**Kick-off: two-rod pneumatic escapement**

A rental firm hires out feeder stations to assembly plants. It needs an air-driven two-rod escapement: two blades cross a feeder track in turn, so that parts leave one at a time. Units run three shifts, change hands often and come back dirty. We expect 1,000 a year, at a middle price.

**Function**
- One four-way valve on the host drives both rods, with no electrics. Neither rod may start to withdraw until the other is within 2 mm of fully out. A held rod may slip back 0.8 mm at most.
- Nominal stroke is 1/2 in. The blades need at least 10.5 mm of real travel.
- Each rod moves 2 kg at a rated 500 mm/s and stops it unaided. A changeover with 2 kg takes at most 0.2 s at 5 bar.
- At 6 bar a rod withdraws against 50 N of queued parts, pushing sideways at its tip. A separate limit is 0.25 N m of twist.
- Air is 2 to 10 bar, usually 6, dry or oiled. Surroundings are 0 to 60 °C.

**Must fit existing stations**
- Rod centres 19.0 mm apart, 11.1 mm above the mounting face; extended tips 34.9 mm ahead of the front.
- Rod ends: flats 7.87 mm across, 19.05 mm long; two sideways 6-32 threads, 4.75 mm from the tip and 9.53 mm apart.
- Four #6 through-bolts on 37.3 × 34.1 mm, the first pair 12.7 mm behind the front. Two 3/32 in roll pins (ASME B18.8.2), 37.3 mm apart, 25.4 mm behind it.
- On top, two 8-32 threads 37.3 mm apart, 25.8 mm behind the front.
- 10-32 air ports at the rear, for 3/32 in tube.
- At most 50 mm wide, 25 mm high and 145 mm long with a rod out and fittings on; at most 350 g.

The firm's workshop must be able to change seals, and needs a place for its asset number.

We are a small machine shop working from bar. Tooling money covers one small, simple mould, and one fitter builds the units.

## Design

**1. What one rod has to survive**

The queue's 50 N acts 34.9 mm ahead of the body, so friction in the guide matters more than strength. A 9.25 mm square rod sees only 50 × 34.9 / (9.25³/6) = 13 MPa at the front face. Stopping 2 kg from 500 mm/s means absorbing ½ × 2 × 0.5² = 0.25 J at every stroke end. Twist and side load are taken as separate limits, as the brief sets them.

**2. Keeping the track blocked with one valve**

A pinion between two racks would move the rods in opposite senses, but at mid-stroke both blades would be half withdrawn. Sensors and a second valve would need electrics. I therefore give each rod its own double-acting cylinder and put a mechanical lock between them.

The lock is a loose shuttle lying across the wall between the rods. The gap between the rods is 19.0 − 9.25 = 9.75 mm and the shuttle is 10.55 mm long, so 0.8 mm of it must always lie in the rods' notches. A rod pulled inward presses its 45° ramp on the shuttle, which bears on the other rod's plain flank. Only when that rod arrives, with its own notch facing the shuttle, can the shuttle cross over.

- With equal friction at the ramp and slot wall, the ramp would jam only at 0.41 (μ² + 2μ = 1).
- At 10 bar the pull is 81 N. With no friction to carry part of it, that is 2.6 MPa over about 31 mm² of nose, low enough for greased hard steel.
- Slip-back is 0.25 lash + 0.08 slot and guide play + 0.12 pad give − 0.03 plating, or about 0.42 mm at 10 bar.
- The notch is longer toward the rear, so the lock stays free while a stop pad compresses by up to 1.3 mm.

**3. Guide length, then bore**

The square part of the rod is 60 mm long and stops 1.7 mm short of the channel's end when retracted. Extended, it keeps 25.1 mm in the guide. The reactions to 50 N add up to 50 × (1 + 2 × 34.9/25.1) = 189 N. At an assumed friction of 0.15, plus about 4 N of seal drag, withdrawal needs 32 N.

- A 12 mm bore with a 6.35 mm stem pulls 81.4 mm² × 0.6 MPa = 49 N and pushes 68 N.
- A 10 mm bore with the same stem pulls 28 N, which is too little.
- A 16 mm bore thins the metal round the air galleries from 3.3 to 1.3 mm and uses 1.8 times the air.

**4. Square rods in open channels**

Round rods would need separate keys against twist. Closed square holes would need broaching or wire erosion. Channels open at the top can be milled, and a flat cover closes them. The 0.25 N m of twist becomes a couple of about 28 N across the square.

Body and cover are 6061-T6, hardcoated with PTFE. The rods are 42CrMo4, hardened, ground and nickel plated. The channels are cut 9.36 wide and 9.32 deep, leaving 0.05 mm of play once everything is coated. Drilled reliefs clear the square's rear corners and hold grease.

**5. Stops that nobody can mis-set**

Adjusting screws could come back from a hire set wrongly. Fixed urethane pads on both faces of each piston set the stroke at 12.1 mm. A pad has about 57 mm² of face and is 3.5 mm thick. At an assumed modulus of 60 MPa its stiffness is 970 N/mm. Balancing 0.25 J plus the push at 10 bar gives 0.84 mm of squeeze and 820 N. The pad stands 1.3 mm proud of its hub, so metal does not meet.

The piston screws into the stem with its own M4 stud. A through-bolt would need another seal between the chambers. At 2 N m, preload is about 2 / (0.2 × 0.004) = 2,500 N, three times the blow. In the 3 mm relief that is 354 MPa, so the piston is 17-4PH.

**6. Air to four chambers from two rear ports**

Each port feeds the rear of its own bore. A slot in the cap, a gallery between the bores and a cross drilling lead on to the front of the other bore. The cross drilling opens behind the bushing's flange, where the piston seal never passes. A pressed steel ball closes its outer end.

A 0.65 mm orifice in each port limits speed. With an effective exhaust velocity near 170 m/s, retraction runs at 0.332 × 170 / 113.1 = 0.5 m/s; a 0.55 mm orifice would hold it to 0.36 m/s.

Extension exhausts the smaller face and would reach 0.7 m/s through the port orifice alone. A narrower port would also slow the other rod's return, so a brass throttle with a 0.58 mm hole is pressed into the mouth of each gallery. Between throttle and port the air keeps 0.72 of the front chamber's pressure, and the throttle then passes 0.91 of its full flow: 0.264 × 0.91 × 170 / 81.4 = 0.5 m/s. On the way in, at 6 bar and 0.5 m/s, the front chamber still fills to about 4.4 bar, which pulls 36 N. The air leaving the rear chamber pushes back with at least 0.09 × 113.1 = 10 N at that speed. The 26 N left is less than the 32 N needed under the queue, so against 50 N of parts the rod comes in more slowly.

One flat gasket seals the cap. Its recess squeezes 2 mm sheet by 22%, and the cap still closes metal to metal.

**7. Stem seal and bushing**

A flanged acetal bushing retains the nitrile U-cup and takes the front pad's blow. It has 0.1 mm of radial clearance, while a rod cocked sideways in its guide strays 0.075 mm there. The square guide therefore bears first. Cocked sideways and vertically at once, the rod strays 0.106 mm and just touches the acetal. A groove in the bushing's bore gives a collet puller its grip.

**8. Faces the stations bolt to**

The front bolts pass through both cover and body. Pin holes are reamed to 2.47 mm and close to 2.43 mm under the coat, inside the standard's 2.39 to 2.46. The cover sits 1.36 mm below the body's rear top face. It also carries a shallow 3.5 mm drill spot.

**Making 1,000 a year**
- Body, cover, cap: milled from bar; a casting tool would not pay. The body takes five set-ups.
- Rods: sawn from 3/8 in square bar, turned, milled, induction hardened, ground and plated. Both are one part; the left one is turned over.
- Pistons and bushings: turned from bar, with the fits that must run true cut in one chucking.
- Throttles: turned from brass bar and drilled in the same chucking.
- Shuttle: O1 tool steel, milled, hardened and ground.
- Pads: the one mould, lying wholly in one half so that thickness holds.
- Gasket: laser-cut. Label: die-cut polyester for the asset number.
- Bought: eight M3 × 8 screws, rod and piston seals, balls, barb fittings and washers.

**Assembly and service**
1. Press in the balls and the throttles. From the rear, fit the greased rod seals, then the bushings.
2. Slide the rods in from the front, notches inward. With one fully out, drop in the shuttle, then fit the cover.
3. Stand the unit rod tips down in a nest that holds the flats. Screw in the pistons with seals and pads, using thread locker.
4. Fit gasket and cap, then fittings and label.

To change seals, remove cap, pistons, cover, shuttle and rods, then draw the bushings to the rear.

**Check against the brief**
- Track blocked, with one valve and no electrics: met by geometry. Handover begins in the last 1.4 mm, rounded edges included, or 1.6 mm with tolerances, of the 2 mm allowed.
- Slip-back: met by calculation, 0.64 mm with 0.22 mm of tolerance, under the 0.8 limit.
- Travel: met, 12.1 mm where 10.5 is needed, though 0.6 short of the nominal 1/2 in.
- Withdrawal under 50 N: 32 N needed, plus some 50 × 0.15 = 8 N for the parts' rub on the blade, against 49 N available; to be tested. Below about 5 bar it may stick. With 2 kg hung on the tip, 20 × 3.78 × 0.15 = 11 N more makes 51 N, a miss: the bore must grow unless the firm rules out both loads at once.
- Twist: met, 2 × 28 × 0.15 = 8 N of drag at 0.25 N m, against 49 N of pull.
- Stopping 2 kg: 0.84 of 1.3 mm used; pads to be tested at 0 and 60 °C.
- 500 mm/s: allowed by the orifices, but not shown with 2 kg: inward, 0.25 J / (26 − 4) N takes 11 of the 12.1 mm, before the load's weight drags. Not reached inward against 50 N of parts. The whole stroke is to be worked out and tested.
- Changeover: estimated at no more than 0.15 s of the 0.2 allowed, but without a sum; filling, venting and acceleration at 5 bar must be calculated, then tested.
- 2 to 10 bar: 16 N of pull at 2 bar against about 4 N of drag, or 15 N with 2 kg on the tip, which is too close until the guide's friction is measured; to be tested, dry and oiled.
- Size: met, 45.2 × 22.3 × 128.4 mm within 50 × 25 × 145. Mass: met, under 290 g of 350.
- Station interfaces, ports and label: met, drawn at the brief's sizes, with a 32 × 20 mm label.
- Seal change: met, but the workshop needs a collet puller, a holder for the rods' flats and fresh thread locker.
- Three-shift life: to be tested, above all the acetal flange. 820 N on its 27 mm² seat is 30 MPa, to be checked first against acetal's fatigue limit at 60 °C.
- Price: not costed.

The main weak spot is the lock's tolerance chain. The sizes that place the notch may stray 0.22 mm together against 0.25 mm of lash. More lash would free it more surely but let the held blade slip further. The small orifices also need filtered air, which the firm has yet to confirm. The guides have no wipers at the front, so dirty units must be cleaned and greased between hires.

design.py (build123d, millimetres) builds the pieces and their assembly, and ends with product, the parts list, where each made piece names the folder of its shop programs. Its other words: bodies: what moves as one, the first standing still; joins: how the copies of a body hold; joints: a tree, each at 0 in the pose drawn; after: joints that move first; stops: copies that meet at the end of a range; followers: pushed along until they touch; order: each copy with the way it comes from, and how far; show: about six seconds of the product at work; stands: false if it is held, hung or bolted down; mounted: what a wall, door or bench holds; pushed: stays until it is moved on; yearly: how many are made in a year; spec: the ratings, loads, sizes and flows of such a product; drives: what moves each axis; tools: tool points with their payload.

FILE: design.py
"""Two-rod pneumatic escapement: 12 mm bores, 1/2 in nominal stroke, inch threads.

Two square rods slide lengthwise in opposite senses from one 4/2 valve. A shuttle between
them is longer than their gap, so that a rod can go in only while the other is fully out.
"""
import math

from build123d import *


# Body: x across, y from the front face to the rear, z from the mounting face
BODY_L = 76.2
BODY_W = 45.2
BODY_H = 22.2
STEP_Y = 38.9
EDGE = 0.25  # break on outside edges
MOUTH = 0.15  # break on the mouths of plain holes
LEAD = 0.3  # lead-in of seats, pilots and threads
DRILL_POINT = 118

# Rods
SIDES = (1, -1)  # rod A on the right, rod B on the left
ROD_PITCH = 19.0
ROD_X = ROD_PITCH / 2
ROD_Z = 11.1
SQUARE = 9.25
SQUARE_L = 60  # as long as the channel lets it be
ROD_EDGE = 0.2
STROKE = 12.1  # from pad to pad; the pads add 0.04 at 2 bar and 0.2 at 10
REACH = 34.9  # tip of an extended rod, ahead of the body
FLATS = 7.87
FLATS_L = 19.05
BLADE_HOLE_Y = 4.75
BLADE_HOLE_PITCH = 9.53
BLADE_HOLES = [BLADE_HOLE_Y, BLADE_HOLE_Y + BLADE_HOLE_PITCH]
STEM_D = 6.35
RELIEF_L, RELIEF_DEPTH, RELIEF_R, RELIEF_ANGLE = 2, 0.2, 0.4, 15  # DIN 509 E undercut at the stem's root
SEAL_LEAD_L, SEAL_LEAD_ANGLE = 0.7, 30  # where a seal passes the end of a stem or bore
SEAL_LEAD = SEAL_LEAD_L * math.tan(math.radians(SEAL_LEAD_ANGLE))

# Guides: the channels leave room for both coats
HARDCOAT = 0.04  # half of it grows outward
NICKEL = 0.01
GUIDE_PLAY = 0.05
CHANNEL = SQUARE + 2 * NICKEL + HARDCOAT + GUIDE_PLAY
CHANNEL_DEPTH = CHANNEL - HARDCOAT  # the coat raises floor and deck alike
CHANNEL_R = 3.3  # rear corners
CORNER_D, CORNER_IN, CORNER_Y = 4, 1, 36.85  # drilled reliefs that let the square into those corners, and hold grease
CORNER_HOLES = [(s * ROD_X + t * (CHANNEL / 2 - CORNER_IN), CORNER_Y) for s in SIDES for t in SIDES]
FLOOR_Z = ROD_Z - CHANNEL / 2
DECK_Z = FLOOR_Z + CHANNEL_DEPTH

# Threads: major diameter, pitch, tap drill
M3 = (3, 0.5, 2.5)
M4 = (4, 0.7, 3.3)
UNC_6_32 = (3.5, 0.794, 2.7)
UNC_8_32 = (4.17, 0.794, 3.4)
UNF_10_32 = (4.83, 0.794, 4.0)

# Socket screws, ISO 4762 M3 x 8 throughout
SCREW_L = 8
HEAD_D, HEAD_H = 5.5, 3
SOCKET_AF, SOCKET_DEPTH = 2.5, 1.65
SCREW_CLEAR = 3.4
TAP_DEPTH, TAP_DRILL_DEPTH = 7.5, 9

# Mounting face: four #6 screws and two 3/32 in roll pins
MOUNT_D = 4.0
MOUNT_ACROSS, MOUNT_ALONG, MOUNT_Y = 37.3, 34.1, 12.7
PIN_D, PIN_Y = 2.47, 25.4  # 2.43 once coated: ASME B18.8.2 asks 2.39 to 2.46
MOUNT_HOLES = [(s * MOUNT_ACROSS / 2, y) for y in (MOUNT_Y, MOUNT_Y + MOUNT_ALONG) for s in SIDES]
PIN_HOLES = [(s * MOUNT_ACROSS / 2, PIN_Y) for s in SIDES]

# Cover
COVER_W, COVER_T, COVER_SETBACK = 44.45, 5.1, 0.4
COVER_SCREW_ACROSS, COVER_SCREW_YS = 35.8, (4.8, 34.9)
COVER_SCREWS = [(s * COVER_SCREW_ACROSS / 2, y) for y in COVER_SCREW_YS for s in SIDES]
COVER_CBORE_D, COVER_CBORE_DEPTH = 6.35, 3.6
COVER_MOUNT_D = 4.2
BRACKET_Y = 25.8  # two 8-32 UNC holes
BRACKET_HOLES = [(s * MOUNT_ACROSS / 2, BRACKET_Y) for s in SIDES]
SPOT_D, SPOT_Y = 3.5, 5.3  # shallow drill spot

# Label, left blank
LABEL_W, LABEL_L, LABEL_R, LABEL_T, LABEL_Y = 32, 20, 1.6, 0.1, 63.4

# Piston: its skirt stands 0.23 off the coated bore, and a rod cocked in its guide moves it 0.09
BORE_D = 12
PISTON_D, PISTON_L = 11.5, 4.4
PISTON_GROOVE_D, PISTON_GROOVE_W = 8, 1.6
PISTON_SEAL_W, PISTON_SEAL_CREST = 1.4, 0.15  # the crest stands out of the bore by this much before fitting
FOLD_W, FOLD_DEPTH, FOLD_PITCH = 0.3, 0.8, 0.7  # two grooves fold the seal's section into a soft Z
HUB_D, HUB_L, NECK_D, NECK_L = 6.3, 2.2, 5.6, 1.1  # a pad snaps over the hub on each face
STUD_L, STUD_RELIEF_D, STUD_RELIEF_L = 6.8, 3, 1.1  # M4, into the stem: no hole joins the two chambers
STUD_LEAD = (M4[0] - STUD_RELIEF_D) / 2
STUD_TAP_DEPTH, STUD_DRILL_DEPTH = 7.9, 9
PILOT_SEAT_D, PILOT_SEAT_DEPTH = 4.2, 1.9
PILOT_D, PILOT_L = PILOT_SEAT_D - 2 * NICKEL - 0.03, 1.5
KEY_DEPTH, KEY_DRILL_D, KEY_DRILL_DEPTH = 2.5, 2.6, 3.3  # socket for the screws' key, which carries the piston in and tightens it

# Shock pads: urethane of 95 Shore A, about 970 N/mm; 2 kg at 500 mm/s squeezes one by 23%
PAD_ID, PAD_OD, PAD_T, PAD_DRAFT = 6.5, 10.7, 3.5, 0.5
PAD_LIP = 1
PAD_PROUD = PAD_T - HUB_L
VENT_W, VENT_DEPTH = 1.2, 0.5  # groove across the striking face: air passes a seated pad

# Interlock: flat ramps and flat noses; a held rod presses the other with 0.6 of its pull, at under 2 MPa
LOCK_Y = 11.5
LOCK_TRAVEL = 0.9
LOCK_PLAY = 0.05  # between the shuttle and each rod
LOCK_LASH = 0.25  # with play and pad, a held rod slips back 0.27 to 0.42; the sizes that place the notch may stray 0.22 in all
RAMP_ANGLE = 45
RAMP_RUN = 1 / math.tan(math.radians(RAMP_ANGLE))  # along the rod, for each mm of depth
RAMP_EDGE_R = 0.4
LOCK_BITE = LOCK_TRAVEL - 2 * LOCK_PLAY
LOCK_SPARE = LOCK_LASH / RAMP_RUN - LOCK_PLAY  # past each end of its travel, until it meets the ramp of an extended rod
SHUTTLE_L, SHUTTLE_W, SHUTTLE_H, SHUTTLE_NOSE = ROD_PITCH - SQUARE + LOCK_BITE, 7, 9.05, 4
GREASE_D = 3  # grease pocket through the shuttle
LOCK_SLOT = SHUTTLE_W + HARDCOAT + 0.06
NOTCH_DEPTH, NOTCH_R = 1.4, 1.6
NOTCH_FRONT = REACH + LOCK_Y - SHUTTLE_NOSE / 2 - LOCK_BITE * RAMP_RUN - LOCK_LASH  # its edges, from the tip
NOTCH_REAR = REACH + LOCK_Y + SHUTTLE_NOSE / 2 + LOCK_TRAVEL * RAMP_RUN + PAD_PROUD  # the dwell frees the lock however far the pad gives

# Rod bushing and rod seal
GLAND_D, GLAND_LEAD_L = 9.525, 0.5
GLAND_LEAD = GLAND_LEAD_L * math.tan(math.radians(SEAL_LEAD_ANGLE))
BUSH_OD, BUSH_ID, BUSH_L = 9.56, 6.65, 4.8  # 0.075 tight in the coated seat, which closes the bore to 6.57: the square guide bears first
BUSH_NOSE, BUSH_NOSE_L = 0.2, 0.75
FLANGE_D, FLANGE_T = 11.7, 1.8
PULLER_D, PULLER_W, PULLER_AT = 7.4, 1.1, 1.5  # groove in the bore: it holds grease, and a collet puller draws the bushing by it for a new seal
CUP_H, CUP_ROOM, CUP_LIP = 2.4, 2.8, 0.15  # the lips stand out by CUP_LIP before fitting
STEM_HOLE_D = 6.9

# Cap
CAP_W, CAP_H, CAP_T = 43.7, 20, 6.35
SPIGOT_D, SPIGOT_L = 11.85, 2.4  # pilots in the bores, and the rear stops
PORT_PITCH, PORT_TAP_DEPTH, PORT_DRILL_DEPTH = 19.05, 6.1, 7.3  # 10-32 UNF ports
ORIFICE_D = 0.65  # in each port's floor: it meters a rod's return to about 500 mm/s
CAP_SCREW_ACROSS, CAP_SCREW_UP = 36, 12.4
CAP_SCREWS = [(s * CAP_SCREW_ACROSS / 2, t * CAP_SCREW_UP / 2) for t in SIDES for s in SIDES]
CAP_CBORE_D, CAP_CBORE_DEPTH = 6, 3.3

# Cross porting: each port feeds the rear of its own bore and, by slot, gallery and cross drilling, the front of the other
AIR_D = 2.5
GALLERY_UP = 4.5  # both lie in the middle of the web
GALLERIES = [(0, s * GALLERY_UP) for s in SIDES]
AIR_OVERRUN = 0.3  # a drilling runs this far past the axis of the one it meets
SLOT_W, SLOT_DEPTH, SLOT_START = 2.4, 3.1, 6.5  # it starts this far from a pilot's axis, and notches only the rim, outside the pad
BALL_D, BALL_SEAT_D, BALL_SEAT_DEPTH = 3, 2.97, 2.6  # 0.03 tight in a reamed, uncoated seat, and driven home on its shoulder
THROTTLE_D, THROTTLE_L = 0.58, 2.3  # in each gallery's mouth, as thick and as tight as a ball: with the port's orifice it meters a rod's way out to about 500 mm/s

# Cap seal: one flat gasket of 70 Shore A, fitted dry, that grips both pilots and fits any way round
CAP_SEAL_W, CAP_SEAL_T, CAP_SEAL_BORE, CAP_SEAL_AIR = 14.8, 2, 11.7, 3
CAP_SEAL_NOTCH = 2  # the squeezed rubber stays clear of the air slots' mouths
RECESS_W, RECESS_DEPTH = 16.7, 1.55  # the cap closes metal to metal and squeezes sheet of 1.8 to 2.2 by 14 to 30%

# Barb fitting for 3/32 in bore tube, with its gasket
FITTING_AF, FITTING_HEX_H, FITTING_THREAD_L, FITTING_BORE = 7.94, 2.8, 5.5, 1.6
BARB_D, BARB_ROOT_D, BARB_L, BARB_COUNT = 3.2, 2.4, 2.5, 3
GASKET_ID, GASKET_OD, GASKET_T = 4.85, 7.9, 0.6

# Stations along a cylinder, from the cap forward
PISTON_IN_Y = BODY_L - SPIGOT_L - PAD_T - PISTON_L  # front face of a retracted piston
BORE_FLOOR_Y = PISTON_IN_Y - STROKE - PAD_T - FLANGE_T
GLAND_FLOOR_Y = BORE_FLOOR_Y - BUSH_L - CUP_ROOM
CROSS_Y = BORE_FLOOR_Y + FLANGE_T + AIR_D / 2  # ahead of the piston seal's foremost place
ROD_L = REACH - STROKE + PISTON_IN_Y - HUB_L

# Air: 6 bar usual, 10 bar at most
WORK_BAR, MOST_BAR = 6, 10
PUSH_PER_BAR = math.pi / 4 * BORE_D**2 / 10

ON_FLOOR = (Align.CENTER, Align.CENTER, Align.MIN)
HANGING = (Align.CENTER, Align.CENTER, Align.MAX)
FROM_FRONT = (Align.CENTER, Align.MIN, Align.MIN)
ALONG_Y = (Align.CENTER, Align.MIN, Align.CENTER)
TO_REAR = (-90, 0, 0)  # turns +z to +y
TO_FRONT = (90, 0, 0)


def point_length(d):
    """Height of a twist drill's cone."""
    return d / 2 / math.tan(math.radians(DRILL_POINT / 2))


def turned(outline):
    """A solid of revolution about z, from (radius, z) corners."""
    with BuildPart(mode=Mode.PRIVATE) as solid:
        with BuildSketch(Plane.XZ):
            with BuildLine():
                Polyline(outline, close=True)
            make_face()
        revolve(axis=Axis.Z)
    return solid.part


def drilling(d, depth):
    """A blind hole down from z = 0, ending in the drill's point."""
    return turned([(0, 0), (d / 2, 0), (d / 2, -depth), (0, -depth - point_length(d))])


def through_hole(d, length, top=MOUTH, bottom=MOUTH):
    """A hole down from z = 0, chamfered at both mouths."""
    r = d / 2
    return turned([(0, 0), (r + top, 0), (r, -top), (r, bottom - length), (r + bottom, -length), (0, -length)])


def screw_hole():
    """A blind M3 thread down from z = 0."""
    r, core = M3[0] / 2, M3[2] / 2
    return turned([(0, 0), (r + MOUTH, 0), (r, -MOUTH), (r, -TAP_DEPTH), (core, -TAP_DEPTH),
                   (core, -TAP_DRILL_DEPTH), (0, -TAP_DRILL_DEPTH - point_length(M3[2]))])


def screw_seat(d, depth, length):
    """A counterbored clearance hole for an M3 socket screw."""
    r, clear = d / 2, SCREW_CLEAR / 2
    return turned([(0, 0), (r + MOUTH, 0), (r, -MOUTH), (r, -depth), (clear, -depth), (clear, -length), (0, -length)])


def air_slot_ends(side):
    """From the rim of a pilot to its gallery, as (x, z) from the cap's middle."""
    pilot, gallery = Vector(side * ROD_X, 0), Vector(0, side * GALLERY_UP)
    return pilot + (gallery - pilot).normalized() * SLOT_START, gallery


def cap_seal_notches():
    """On the edges of the gasket's pilot holes, toward each gallery."""
    pilots = [Vector(s * ROD_X, 0) for s in SIDES]
    return [pilot + (Vector(gallery) - pilot).normalized() * CAP_SEAL_BORE / 2 for pilot in pilots for gallery in GALLERIES]


def shuttle_corners():
    """The shuttle's plan, clockwise from its rear side."""
    x, y, nose = SHUTTLE_L / 2, SHUTTLE_W / 2, SHUTTLE_NOSE / 2
    side = x - (y - nose) / RAMP_RUN
    half = [(-side, y), (side, y), (x, nose), (x, -nose)]
    return half + [(-u, -v) for u, v in half]


def make_body():
    bore_depth, gland_depth = BODY_L - BORE_FLOOR_Y, BODY_L - GLAND_FLOOR_Y
    stem_depth = BODY_L - STEP_Y + CHANNEL_R
    cylinder = turned([(0, 0), (BORE_D / 2 + SEAL_LEAD, 0), (BORE_D / 2, -SEAL_LEAD_L), (BORE_D / 2, -bore_depth),
                       (GLAND_D / 2 + GLAND_LEAD, -bore_depth), (GLAND_D / 2, -bore_depth - GLAND_LEAD_L),
                       (GLAND_D / 2, -gland_depth), (STEM_HOLE_D / 2, -gland_depth), (STEM_HOLE_D / 2, -stem_depth), (0, -stem_depth)])
    gallery = drilling(AIR_D, BODY_L - CROSS_Y + AIR_OVERRUN)
    cross_drilling = drilling(AIR_D, BODY_W / 2 + AIR_OVERRUN)
    throttle_seat = turned([(0, 0), (BALL_SEAT_D / 2 + MOUTH, 0), (BALL_SEAT_D / 2, -MOUTH), (BALL_SEAT_D / 2, -BALL_SEAT_DEPTH),
                            (0, -BALL_SEAT_DEPTH)])
    ball_seat = turned([(0, 0), (BALL_SEAT_D / 2 + LEAD, 0), (BALL_SEAT_D / 2, -LEAD), (BALL_SEAT_D / 2, -BALL_SEAT_DEPTH),
                        (0, -BALL_SEAT_DEPTH - point_length(BALL_SEAT_D))])
    front_mount, rear_mount = through_hole(MOUNT_D, DECK_Z), through_hole(MOUNT_D, BODY_H)
    pin_hole, tapped = through_hole(PIN_D, DECK_Z), screw_hole()
    with BuildPart() as body:
        with BuildSketch(Plane.YZ):
            Polygon((0, 0), (BODY_L, 0), (BODY_L, BODY_H), (STEP_Y, BODY_H), (STEP_Y, DECK_Z), (0, DECK_Z), align=None)
        extrude(amount=BODY_W / 2, both=True)
        step_root = body.edges().sort_by_distance((0, STEP_Y, DECK_Z))[0]
        chamfer([e for e in body.edges() if e != step_root], EDGE)
        # Guide channels, and the shuttle's slot between them
        with BuildSketch(Plane.XY.offset(FLOOR_Z)) as guides:
            with Locations([(s * ROD_X, 0) for s in SIDES]):
                Rectangle(CHANNEL, STEP_Y, align=(Align.CENTER, Align.MIN))
            fillet(guides.vertices().group_by(Axis.Y)[-1], CHANNEL_R)
            with Locations(CORNER_HOLES):
                Circle(CORNER_D / 2)
            with Locations((0, LOCK_Y)):
                Rectangle(ROD_PITCH, LOCK_SLOT)
        extrude(amount=CHANNEL_DEPTH, mode=Mode.SUBTRACT)
        # Mounting, pin and cover screw holes
        for hole, places, z in ((front_mount, MOUNT_HOLES[:2], DECK_Z), (rear_mount, MOUNT_HOLES[2:], BODY_H),
                                (pin_hole, PIN_HOLES, DECK_Z), (tapped, COVER_SCREWS, DECK_Z)):
            with Locations([(x, y, z) for x, y in places]):
                add(hole, mode=Mode.SUBTRACT)
        # Cylinders, galleries and cap screw holes, from the rear
        for hole, places in ((cylinder, [(s * ROD_X, 0) for s in SIDES]), (gallery, GALLERIES),
                            (throttle_seat, GALLERIES), (tapped, CAP_SCREWS)):
            with Locations([Location((x, BODY_L, ROD_Z + up), TO_REAR) for x, up in places]):
                add(hole, mode=Mode.SUBTRACT)
        # Cross drillings, each through the front of one bore into the other's gallery
        with Locations([Location((s * BODY_W / 2, CROSS_Y, ROD_Z - s * GALLERY_UP), (0, s * 90, 0)) for s in SIDES]):
            add(cross_drilling, mode=Mode.SUBTRACT)
            add(ball_seat, mode=Mode.SUBTRACT)
    return body.part


def make_cover():
    seat = screw_seat(COVER_CBORE_D, COVER_CBORE_DEPTH, COVER_T)
    mount = through_hole(COVER_MOUNT_D, COVER_T)
    tapped = through_hole(UNC_8_32[0], COVER_T, top=LEAD)
    with BuildPart() as cover:
        with Locations((0, COVER_SETBACK, 0)):
            Box(COVER_W, STEP_Y - COVER_SETBACK, COVER_T, align=FROM_FRONT)
        chamfer(cover.edges().filter_by(Plane.XY), EDGE)
        for hole, places in ((seat, COVER_SCREWS), (mount, MOUNT_HOLES[:2]), (tapped, BRACKET_HOLES)):
            with Locations([(x, y, COVER_T) for x, y in places]):
                add(hole, mode=Mode.SUBTRACT)
        with Locations((0, SPOT_Y, COVER_T)):
            Cone(0, SPOT_D / 2, point_length(SPOT_D), align=HANGING, mode=Mode.SUBTRACT)
    return cover.part


def make_cap():
    """Origin: the middle of the face that meets the body. Turned half round, it is the same."""
    r, core, through = UNF_10_32[0] / 2, UNF_10_32[2] / 2, CAP_T + SPIGOT_L
    port = turned([(0, 0), (r + MOUTH, 0), (r, -MOUTH), (r, -PORT_TAP_DEPTH), (core, -PORT_TAP_DEPTH), (core, -PORT_DRILL_DEPTH),
                   (ORIFICE_D / 2, -PORT_DRILL_DEPTH), (ORIFICE_D / 2, -through), (0, -through)])
    seat = screw_seat(CAP_CBORE_D, CAP_CBORE_DEPTH, CAP_T)
    with BuildPart() as cap:
        Box(CAP_W, CAP_T, CAP_H, align=ALONG_Y)
        chamfer(cap.edges().filter_by(Plane.XZ), EDGE)
        # Pilots
        with BuildSketch(Plane.XZ):
            with Locations([(s * ROD_X, 0) for s in SIDES]):
                Circle(SPIGOT_D / 2)
        extrude(amount=SPIGOT_L)
        chamfer(cap.edges().group_by(Axis.Y)[0], LEAD)
        # Recess for the seal
        with BuildSketch(Plane.XZ):
            SlotCenterToCenter(ROD_PITCH, RECESS_W)
            with Locations([(s * ROD_X, 0) for s in SIDES]):
                Circle(SPIGOT_D / 2, mode=Mode.SUBTRACT)
        extrude(amount=-RECESS_DEPTH, mode=Mode.SUBTRACT)
        # Air slots from the bores to the galleries
        with BuildSketch(Plane.XZ.offset(-SLOT_DEPTH)):
            for start, end in map(air_slot_ends, SIDES):
                SlotCenterPoint((start + end) / 2, end, SLOT_W)
        extrude(amount=SLOT_DEPTH + SPIGOT_L, mode=Mode.SUBTRACT)
        # Ports and screw seats
        for hole, places in ((port, [(s * PORT_PITCH / 2, 0) for s in SIDES]), (seat, CAP_SCREWS)):
            with Locations([Location((x, CAP_T, z), TO_REAR) for x, z in places]):
                add(hole, mode=Mode.SUBTRACT)
    return cap.part


def make_rod():
    """Origin: the middle of the tip. The notch faces -x; the left rod is turned over."""
    r, root = STEM_D / 2, STEM_D / 2 - RELIEF_DEPTH
    run_out = RELIEF_DEPTH / math.tan(math.radians(RELIEF_ANGLE))
    ramp, seat, thread, core = NOTCH_DEPTH * RAMP_RUN, PILOT_SEAT_D / 2, M4[0] / 2, M4[2] / 2
    blade_hole = through_hole(UNC_6_32[0], FLATS)
    stud_hole = turned([(0, 0), (seat + MOUTH, 0), (seat, -LEAD), (seat, -PILOT_SEAT_DEPTH), (thread, -PILOT_SEAT_DEPTH),
                        (thread, -STUD_TAP_DEPTH), (core, -STUD_TAP_DEPTH), (core, -STUD_DRILL_DEPTH),
                        (0, -STUD_DRILL_DEPTH - point_length(M4[2]))])
    with BuildPart() as rod:
        Box(SQUARE, SQUARE_L, SQUARE, align=ALONG_Y)
        chamfer(rod.edges().filter_by(Axis.Z).group_by(Axis.Y)[-1], LEAD)  # lead into the channel
        with BuildSketch(Plane.XZ) as section:
            Rectangle(SQUARE, SQUARE)
            chamfer(section.vertices(), ROD_EDGE)
        extrude(amount=-SQUARE_L, mode=Mode.INTERSECT)
        # Stem
        with BuildSketch():
            with BuildLine():
                Polyline((root, SQUARE_L + RELIEF_R), (root, SQUARE_L + RELIEF_L - run_out), (r, SQUARE_L + RELIEF_L), (r, ROD_L - SEAL_LEAD_L),
                         (r - SEAL_LEAD, ROD_L), (0, ROD_L), (0, SQUARE_L), (root + RELIEF_R, SQUARE_L))
                CenterArc((root + RELIEF_R, SQUARE_L + RELIEF_R), RELIEF_R, 180, 90)
            make_face()
        revolve(axis=Axis.Y)
        with Locations(Location((0, ROD_L, 0), TO_REAR)):
            add(stud_hole, mode=Mode.SUBTRACT)
        # Flats and 6-32 UNC threads for the user's blade
        with Locations([(s * (FLATS + SQUARE) / 2, 0, 0) for s in SIDES]):
            Box(SQUARE, FLATS_L, SQUARE, align=ALONG_Y, mode=Mode.SUBTRACT)
        with Locations([Location((FLATS / 2, y, 0), (0, 90, 0)) for y in BLADE_HOLES]):
            add(blade_hole, mode=Mode.SUBTRACT)
        # Ramped notch for the lock shuttle, with rounded edges and roots
        with BuildSketch(Plane(origin=(-SQUARE / 2, 0, 0))) as notch:
            Polygon((0, NOTCH_FRONT - ramp), (0, NOTCH_FRONT), (NOTCH_DEPTH, NOTCH_FRONT + ramp), (NOTCH_DEPTH, NOTCH_REAR - ramp),
                    (0, NOTCH_REAR), (0, NOTCH_REAR + ramp), (-1, NOTCH_REAR + ramp), (-1, NOTCH_FRONT - ramp), align=None)
            fillet(notch.vertices().group_by(Axis.X)[1].sort_by(Axis.Y)[1:3], RAMP_EDGE_R)
            fillet(notch.vertices().group_by(Axis.X)[-1], NOTCH_R)
        extrude(amount=SQUARE, both=True, mode=Mode.SUBTRACT)
    return rod.part


def make_piston():
    """Origin: the front face."""
    hub = turned([(0, 0), (NECK_D / 2, 0), (NECK_D / 2, NECK_L), (HUB_D / 2, NECK_L), (HUB_D / 2, HUB_L - SEAL_LEAD_L),
                  (HUB_D / 2 - SEAL_LEAD, HUB_L), (0, HUB_L)])
    root, thread_from = STUD_RELIEF_D / 2, PILOT_L + STUD_RELIEF_L
    stud = turned([(0, 0), (PILOT_D / 2, 0), (PILOT_D / 2, -PILOT_L), (root, -PILOT_L), (root, -thread_from),
                   (M4[0] / 2, -thread_from), (M4[0] / 2, STUD_LEAD - STUD_L), (root, -STUD_L), (0, -STUD_L)])
    key_hole = turned([(0, 0), (KEY_DRILL_D / 2 + LEAD, 0), (KEY_DRILL_D / 2, -LEAD), (KEY_DRILL_D / 2, -KEY_DRILL_DEPTH),
                       (0, -KEY_DRILL_DEPTH - point_length(KEY_DRILL_D))])
    with BuildPart() as piston:
        Cylinder(PISTON_D / 2, PISTON_L, align=ON_FLOOR)
        chamfer(piston.edges().filter_by(GeomType.CIRCLE), LEAD)
        with BuildSketch(Plane.XY.offset(PISTON_L / 2)):
            Circle(PISTON_D)
            Circle(PISTON_GROOVE_D / 2, mode=Mode.SUBTRACT)
        extrude(amount=PISTON_GROOVE_W / 2, both=True, mode=Mode.SUBTRACT)
        # Hubs for the pads, and the stud on the front one
        with Locations(Rot(180, 0, 0), Pos(0, 0, PISTON_L)):
            add(hub)
        with Locations((0, 0, -HUB_L)):
            add(stud)
        # Hexagon socket in the rear one
        with Locations((0, 0, PISTON_L + HUB_L)):
            add(key_hole, mode=Mode.SUBTRACT)
        with BuildSketch(Plane.XY.offset(PISTON_L + HUB_L)):
            RegularPolygon(SOCKET_AF / 2, 6, major_radius=False)
        extrude(amount=-KEY_DEPTH, mode=Mode.SUBTRACT)
    return piston.part


def make_rod_bushing():
    """Origin: under the flange."""
    r = BUSH_OD / 2
    with BuildPart() as bushing:
        with BuildSketch(Plane.XZ):
            with BuildLine():
                Polyline((BUSH_ID / 2, FLANGE_T), (BUSH_ID / 2, LEAD - BUSH_L), (BUSH_ID / 2 + LEAD, -BUSH_L), (r - BUSH_NOSE, -BUSH_L),
                         (r, BUSH_NOSE_L - BUSH_L), (r, 0), (FLANGE_D / 2, 0), (FLANGE_D / 2, FLANGE_T), close=True)
            make_face()
        revolve(axis=Axis.Z)
        with Locations((0, 0, -PULLER_AT)):
            Cylinder(PULLER_D / 2, PULLER_W, align=HANGING, mode=Mode.SUBTRACT)
    return bushing.part


def make_lock_shuttle():
    """It fits any way round."""
    pocket = through_hole(GREASE_D, SHUTTLE_H)
    with BuildPart() as shuttle:
        with BuildSketch() as plan:
            Polygon(*shuttle_corners()[::-1], align=None)
            fillet(plan.vertices(), RAMP_EDGE_R)
        extrude(amount=SHUTTLE_H)
        chamfer(shuttle.edges().filter_by(Plane.XY), LEAD)
        with Locations((0, 0, SHUTTLE_H)):
            add(pocket, mode=Mode.SUBTRACT)
    return shuttle.part


def make_label():
    with BuildPart() as label:
        with BuildSketch():
            RectangleRounded(LABEL_W, LABEL_L, LABEL_R)
        extrude(amount=LABEL_T)
    return label.part


def make_screw():
    with BuildPart() as screw:
        Cylinder(HEAD_D / 2, HEAD_H, align=ON_FLOOR)
        chamfer(screw.edges().sort_by(Axis.Z)[-1], EDGE)
        Cylinder(M3[0] / 2, SCREW_L, align=HANGING)
        chamfer(screw.edges().sort_by(Axis.Z)[0], LEAD)
        with BuildSketch(Plane.XY.offset(HEAD_H)):
            RegularPolygon(SOCKET_AF / 2, 6, major_radius=False)
        extrude(amount=-SOCKET_DEPTH, mode=Mode.SUBTRACT)
    return screw.part


def make_rod_seal():
    """U-cup: heel on z = 0, lips toward the pressure."""
    inner, outer = STEM_D / 2, GLAND_D / 2
    lip, waist, crest = (outer - inner) / 3, 0.45 * CUP_H, 0.85 * CUP_H
    return turned([(inner, 0), (outer, 0), (outer, waist), (outer + CUP_LIP, crest), (outer, CUP_H), (outer - lip + CUP_LIP, CUP_H),
                   (outer - lip, waist), (inner + lip, waist), (inner + lip - CUP_LIP, CUP_H), (inner, CUP_H), (inner - CUP_LIP, crest), (inner, waist)])


def make_piston_seal():
    """Double-acting pneumatic seal, as stretched onto the root of its groove."""
    depth = (BORE_D - PISTON_GROOVE_D) / 2 + PISTON_SEAL_CREST
    with BuildPart() as seal:
        with BuildSketch(Plane.XZ):
            with Locations(((PISTON_GROOVE_D + depth) / 2, 0)):
                SlotOverall(depth, PISTON_SEAL_W)
                with Locations([(s * FOLD_PITCH / 2, s * PISTON_SEAL_W / 2) for s in SIDES]):
                    SlotOverall(2 * FOLD_DEPTH, FOLD_W, rotation=90, mode=Mode.SUBTRACT)
        revolve(axis=Axis.Z)
    return seal.part


def make_cap_seal():
    with BuildPart() as seal:
        with BuildSketch():
            SlotCenterToCenter(ROD_PITCH, CAP_SEAL_W)
            with Locations([(s * ROD_X, 0) for s in SIDES]):
                Circle(CAP_SEAL_BORE / 2, mode=Mode.SUBTRACT)
            with Locations(GALLERIES):
                Circle(CAP_SEAL_AIR / 2, mode=Mode.SUBTRACT)
            with Locations(cap_seal_notches()):
                Circle(CAP_SEAL_NOTCH / 2, mode=Mode.SUBTRACT)
        extrude(amount=CAP_SEAL_T)
    return seal.part


def make_shock_pad():
    """Origin: the face that lies on the piston."""
    lean = PAD_T * math.tan(math.radians(PAD_DRAFT))
    with BuildPart() as pad:
        with BuildSketch(Plane.XZ):
            with BuildLine():
                Polyline((NECK_D / 2, 0), (PAD_OD / 2, 0), (PAD_OD / 2 - lean, PAD_T), (PAD_ID / 2 + lean, PAD_T),
                         (PAD_ID / 2, PAD_LIP), (NECK_D / 2, PAD_LIP), close=True)
            make_face()
        revolve(axis=Axis.Z)
        with BuildSketch(Plane.XZ):
            with Locations((0, PAD_T)):
                SlotOverall(VENT_W, 2 * VENT_DEPTH)
        extrude(amount=PAD_OD, both=True, mode=Mode.SUBTRACT)
    return pad.part


def make_passage_plug():
    with BuildPart() as ball:
        Sphere(BALL_D / 2)
    return ball.part


def make_throttle():
    """Origin: the front end, which lies on its seat's shoulder."""
    r, hole = BALL_D / 2, THROTTLE_D / 2
    return turned([(hole, 0), (r - MOUTH, 0), (r, MOUTH), (r, THROTTLE_L - MOUTH), (r - MOUTH, THROTTLE_L), (hole, THROTTLE_L)])


def make_barb_fitting():
    """Origin: under the hexagon."""
    with BuildPart() as fitting:
        with BuildSketch():
            RegularPolygon(FITTING_AF / 2, 6, major_radius=False)
        extrude(amount=FITTING_HEX_H)
        Cone(FITTING_AF / 2 + 2 * FITTING_HEX_H, FITTING_AF / 2 - MOUTH, FITTING_HEX_H, align=ON_FLOOR, mode=Mode.INTERSECT)
        Cylinder(UNF_10_32[0] / 2, FITTING_THREAD_L, align=HANGING)
        chamfer(fitting.edges().sort_by(Axis.Z)[0], LEAD)
        with Locations([(0, 0, FITTING_HEX_H + k * BARB_L) for k in range(BARB_COUNT)]):
            Cone(BARB_D / 2, BARB_ROOT_D / 2, BARB_L, align=ON_FLOOR)
        Hole(FITTING_BORE / 2)
    return fitting.part


def make_fitting_gasket():
    with BuildPart() as gasket:
        Cylinder(GASKET_OD / 2, GASKET_T, align=ON_FLOOR)
        Hole(GASKET_ID / 2)
    return gasket.part


if __name__ == "__main__":
    rod, piston, bushing, screw = make_rod(), make_piston(), make_rod_bushing(), make_screw()
    rod_seal, piston_seal, pad = make_rod_seal(), make_piston_seal(), make_shock_pad()
    plug, throttle, fitting, gasket = make_passage_plug(), make_throttle(), make_barb_fitting(), make_fitting_gasket()
    ball_sunk = BALL_SEAT_DEPTH + point_length(BALL_SEAT_D - AIR_D) - math.sqrt(BALL_D**2 - AIR_D**2) / 2
    pistons = [(ROD_X, PISTON_IN_Y - STROKE), (-ROD_X, PISTON_IN_Y)]  # rod A is out, rod B is in
    assembly = Compound(children=[
        Location((0, 0, 0)) * make_body(),  # Body-1
        Location((0, 0, DECK_Z)) * make_cover(),  # Cover-1
        Location((0, BODY_L, ROD_Z)) * make_cap(),  # Cap-1
        Location((ROD_X, -REACH, ROD_Z)) * rod,  # Rod-1
        Location((-ROD_X, STROKE - REACH, ROD_Z), (0, 180, 0)) * rod,  # Rod-2
        Location((LOCK_TRAVEL / 2, LOCK_Y, ROD_Z - SHUTTLE_H / 2)) * make_lock_shuttle(),  # Lock shuttle-1
        Location((0, LABEL_Y, BODY_H)) * make_label(),  # Label-1
        *[Location((x, y, ROD_Z), TO_REAR) * piston for x, y in pistons],  # Piston
        *[Location((x, y + PISTON_L / 2, ROD_Z), TO_REAR) * piston_seal for x, y in pistons],  # Piston seal
        *[Location((x, y + at, ROD_Z), way) * pad for x, y in pistons for at, way in ((0, TO_FRONT), (PISTON_L, TO_REAR))],  # Shock pad
        *[Location((s * ROD_X, BORE_FLOOR_Y, ROD_Z), TO_REAR) * bushing for s in SIDES],  # Rod bushing
        *[Location((s * ROD_X, GLAND_FLOOR_Y, ROD_Z), TO_REAR) * rod_seal for s in SIDES],  # Rod seal
        Location((0, BODY_L + (RECESS_DEPTH + CAP_SEAL_T) / 2, ROD_Z), TO_FRONT) * make_cap_seal(),  # Cap seal-1
        *[Location((s * (BODY_W / 2 - ball_sunk), CROSS_Y, ROD_Z - s * GALLERY_UP)) * plug for s in SIDES],  # Passage plug
        *[Location((x, BODY_L - BALL_SEAT_DEPTH, ROD_Z + up), TO_REAR) * throttle for x, up in GALLERIES],  # Throttle
        *[Location((x, y, DECK_Z + COVER_T - COVER_CBORE_DEPTH)) * screw for x, y in COVER_SCREWS],  # Cover screw
        *[Location((x, BODY_L + CAP_T - CAP_CBORE_DEPTH, ROD_Z + up), TO_REAR) * screw for x, up in CAP_SCREWS],  # Cap screw
        *[Location((s * PORT_PITCH / 2, BODY_L + CAP_T, ROD_Z), TO_REAR) * gasket for s in SIDES],  # Fitting gasket
        *[Location((s * PORT_PITCH / 2, BODY_L + CAP_T + GASKET_T, ROD_Z), TO_REAR) * fitting for s in SIDES],  # Barb fitting
    ])

UP, FRONT, REAR = [0, 0, 1], [0, -1, 0], [0, 1, 0]
SCREW = {"bought": "ISO4762 M3x8", "finish": "blackened steel"}  # these and the pistons' studs are set in medium thread locker, which is not drawn
BARB_TIP_Y = BODY_L + CAP_T + GASKET_T + FITTING_HEX_H + BARB_COUNT * BARB_L


def copies(name, count):
    return [f"{name}-{k + 1}" for k in range(count)]


def piston_steps(k):
    return [
        {"group": f"piston {k}", "steps": [
            {"put": [f"Piston-{k}"]},
            {"put": [f"Piston seal-{k}"], "from": REAR, "travel": 10},
            {"put": [f"Shock pad-{2 * k - 1}"], "from": FRONT, "travel": 15},
            {"put": [f"Shock pad-{2 * k}"], "from": REAR, "travel": 10}]},
        {"put": [f"@piston {k}"], "from": REAR, "travel": 35},
    ]


product = {
    "name": "Two-rod pneumatic escapement",
    "yearly": 1000,
    "pieces": {
        # The hardcoat of body and cover is impregnated with PTFE, and the rods' nickel is electroless
        "Body": {"folder": "body", "material": "aluminium 6061-T6", "finish": "#999892 hard anodised aluminium"},
        "Cover": {"folder": "cover", "material": "aluminium 6061-T6", "finish": "#a1a09a hard anodised aluminium"},
        "Cap": {"folder": "cap", "material": "aluminium 6061-T6", "finish": "#e2e3e3 anodised aluminium"},
        "Rod": {"folder": "rod", "material": "alloy steel 42CrMo4", "finish": "nickel",
                "threads": [{"male": False, "d": M4[0], "pitch": M4[1], "from": [0, ROD_L - PILOT_SEAT_DEPTH, 0], "to": [0, ROD_L - STUD_TAP_DEPTH, 0]}]},
        "Piston": {"folder": "piston", "material": "stainless steel 17-4PH", "finish": "stainless steel",  # bar in condition H1150
                   "threads": [{"male": True, "d": M4[0], "pitch": M4[1], "from": [0, 0, -HUB_L - PILOT_L - STUD_RELIEF_L], "to": [0, 0, -HUB_L - STUD_L]}]},
        "Rod bushing": {"folder": "rod_bushing", "material": "acetal (POM)", "finish": "white plastic"},
        "Lock shuttle": {"folder": "lock_shuttle", "material": "tool steel O1", "finish": "blackened steel"},
        "Shock pad": {"folder": "shock_pad", "material": "TPU", "finish": "black rubber"},
        "Cap seal": {"folder": "cap_seal", "material": "rubber NBR", "finish": "black rubber"},
        "Label": {"folder": "label", "material": "PET", "finish": "white plastic"},
        "Cover screw": SCREW,
        "Cap screw": SCREW,
        "Rod seal": {"bought": "pneumatic U-cup rod seal 1/4 x 3/8 x 3/32 in, NBR, 10 bar", "material": "rubber NBR", "finish": "black rubber", "grams": 0.1},
        "Piston seal": {"bought": "low-friction pneumatic piston seal 12 x 8 x 1.4, double-acting Z profile, NBR, 10 bar", "material": "rubber NBR", "finish": "black rubber", "grams": 0.08},
        "Passage plug": {"bought": "BALL 3"},
        "Throttle": {"folder": "throttle", "material": "brass", "finish": "brass"},
        "Barb fitting": {"bought": "hose barb fitting 10-32 UNF, 3/32 in tube, straight, brass", "material": "brass", "finish": "brass", "grams": 2.3,
                         "threads": [{"male": True, "d": UNF_10_32[0], "pitch": UNF_10_32[1], "from": [0, 0, 0], "to": [0, 0, -FITTING_THREAD_L]}]},
        "Fitting gasket": {"bought": "nylon sealing washer for a 10-32 fitting", "material": "PA6", "finish": "white plastic", "grams": 0.02},
    },
    "bodies": {
        "housing": ["Body-1"],
        "rod A": ["Rod-1", "Piston-1", "Piston seal-1", "Shock pad-1", "Shock pad-2"],
        "rod B": ["Rod-2", "Piston-2", "Piston seal-2", "Shock pad-3", "Shock pad-4"],
        "shuttle": ["Lock shuttle-1"],
    },
    "joins": [
        *[[copy, "Body-1", "press"] for copy in copies("Rod bushing", 2)],  # air stands on both its ends, and each stroke drives it home
        *[[copy, "Body-1", "press"] for copy in copies("Passage plug", 2)],
        *[[copy, "Body-1", "press"] for copy in copies("Throttle", 2)],
        *[[copy, f"Piston-{k // 2 + 1}", "snap"] for k, copy in enumerate(copies("Shock pad", 4))],
        ["Label-1", "Body-1", "glue"],
    ],
    "joints": [
        {"name": "slide A", "type": "slide", "on": "housing", "moves": "rod A", "at": [ROD_X, 0, ROD_Z], "axis": FRONT, "range": [-STROKE, 0], "after": {"slide B": STROKE}},
        {"name": "slide B", "type": "slide", "on": "housing", "moves": "rod B", "at": [-ROD_X, 0, ROD_Z], "axis": FRONT, "range": [0, STROKE]},
        {"name": "lock", "type": "slide", "on": "housing", "moves": "shuttle", "at": [LOCK_TRAVEL / 2, LOCK_Y, ROD_Z], "axis": [-1, 0, 0], "range": [-LOCK_SPARE, LOCK_TRAVEL + LOCK_SPARE]},
    ],
    "followers": [{"joint": "lock", "between": ["Lock shuttle-1", "Rod-1", "Rod-2"], "pushed": True}],
    "stops": [
        {"joint": "slide A", "at": 0, "between": ["Shock pad-1", "Rod bushing-1"]},
        {"joint": "slide A", "at": -STROKE, "between": ["Shock pad-2", "Cap-1"]},
        {"joint": "slide B", "at": STROKE, "between": ["Shock pad-3", "Rod bushing-2"]},
        {"joint": "slide B", "at": 0, "between": ["Shock pad-4", "Cap-1"]},
    ],
    # Supply: air at 2 to 10 bar from the host's 4/2 valve. The right port extends A and retracts B; the left port does the reverse.
    # The seals take about 4 N, and the lock up to 9 N at 6 bar; a rod withdraws under the 50 N queue from about 4 bar.
    "drives": [{"joint": joint, "by": ["Body-1", piston_copy], "rated": round(WORK_BAR * PUSH_PER_BAR), "peak": round(MOST_BAR * PUSH_PER_BAR), "speed": 500}
               for joint, piston_copy in (("slide A", "Piston-1"), ("slide B", "Piston-2"))],
    "tools": [
        {"on": "Rod-1", "at": [ROD_X, -REACH, ROD_Z], "payload_kg": 2},
        {"on": "Rod-2", "at": [-ROD_X, STROKE - REACH, ROD_Z], "payload_kg": 2},
    ],
    # Bores, seals, bushings, channels, notches and shuttle are greased as they go in: synthetic NLGI 2 with PTFE, -40 to 120 C
    "order": [
        {"put": ["Body-1"]},
        {"put": ["Passage plug-1"], "from": [1, 0, 0], "travel": 10},
        {"put": ["Passage plug-2"], "from": [-1, 0, 0], "travel": 10},
        {"put": copies("Throttle", 2), "from": REAR, "travel": 10},
        {"put": copies("Rod seal", 2), "from": REAR, "travel": 45},
        {"put": copies("Rod bushing", 2), "from": REAR, "travel": 45},
        {"put": copies("Rod", 2), "from": FRONT, "travel": 75},
        {"put": ["Lock shuttle-1"], "from": UP, "travel": 25},
        {"put": ["Cover-1"], "from": UP, "travel": 20},
        {"put": copies("Cover screw", 4), "from": UP, "travel": 20},
        # The unit now stands in a nest, rod tips down, which holds the rods' flats against the pistons' 2 N m
        *piston_steps(1),
        *piston_steps(2),
        {"group": "cap", "steps": [{"put": ["Cap-1"]}, {"put": ["Cap seal-1"], "from": FRONT, "travel": 10}]},
        {"put": ["@cap"], "from": REAR, "travel": 20},
        {"put": copies("Cap screw", 4), "from": REAR, "travel": 20},
        {"put": copies("Fitting gasket", 2), "from": REAR, "travel": 10},
        {"put": copies("Barb fitting", 2), "from": REAR, "travel": 15},
        {"put": ["Label-1"], "from": UP, "travel": 10},
    ],
    "show": [
        {"move": {"slide B": STROKE}, "seconds": 1.5},
        {"move": {"slide A": -STROKE}, "seconds": 1.5},
        {"move": {"slide A": 0}, "seconds": 1.5},
        {"move": {"slide B": 0}, "seconds": 1.5},
    ],
    "stands": False,
    "mounted": ["Body-1"],
    "spec": {
        "size": [BODY_W, REACH + BARB_TIP_Y, BODY_H],
        "grams": 290,
        "mates": [["Cap-1", "10-32"], ["Rod-1", "6-32"], ["Rod-2", "6-32"]],
        "loads": [
            {"in": "Body-1", "bar": MOST_BAR},
            {"on": "Rod-1", "newtons": 50, "way": [1, 0, 0], "at": [ROD_X, -REACH, ROD_Z]},  # the queue of parts on the blade, as rated at 6 bar
            {"on": "Rod-1", "newtons": 10, "way": [0, 0, -1], "at": [ROD_X + 25, -REACH, ROD_Z]},  # 0.25 N m of twist from an offset blade
        ],
        "flows": [{"of": "air", "bar": MOST_BAR, "in": [s * PORT_PITCH / 2, BARB_TIP_Y - 1, ROD_Z], "out": [-s * (ROD_X - FLANGE_D / 3), CROSS_Y, ROD_Z + s * GALLERY_UP]} for s in SIDES],
    },
}
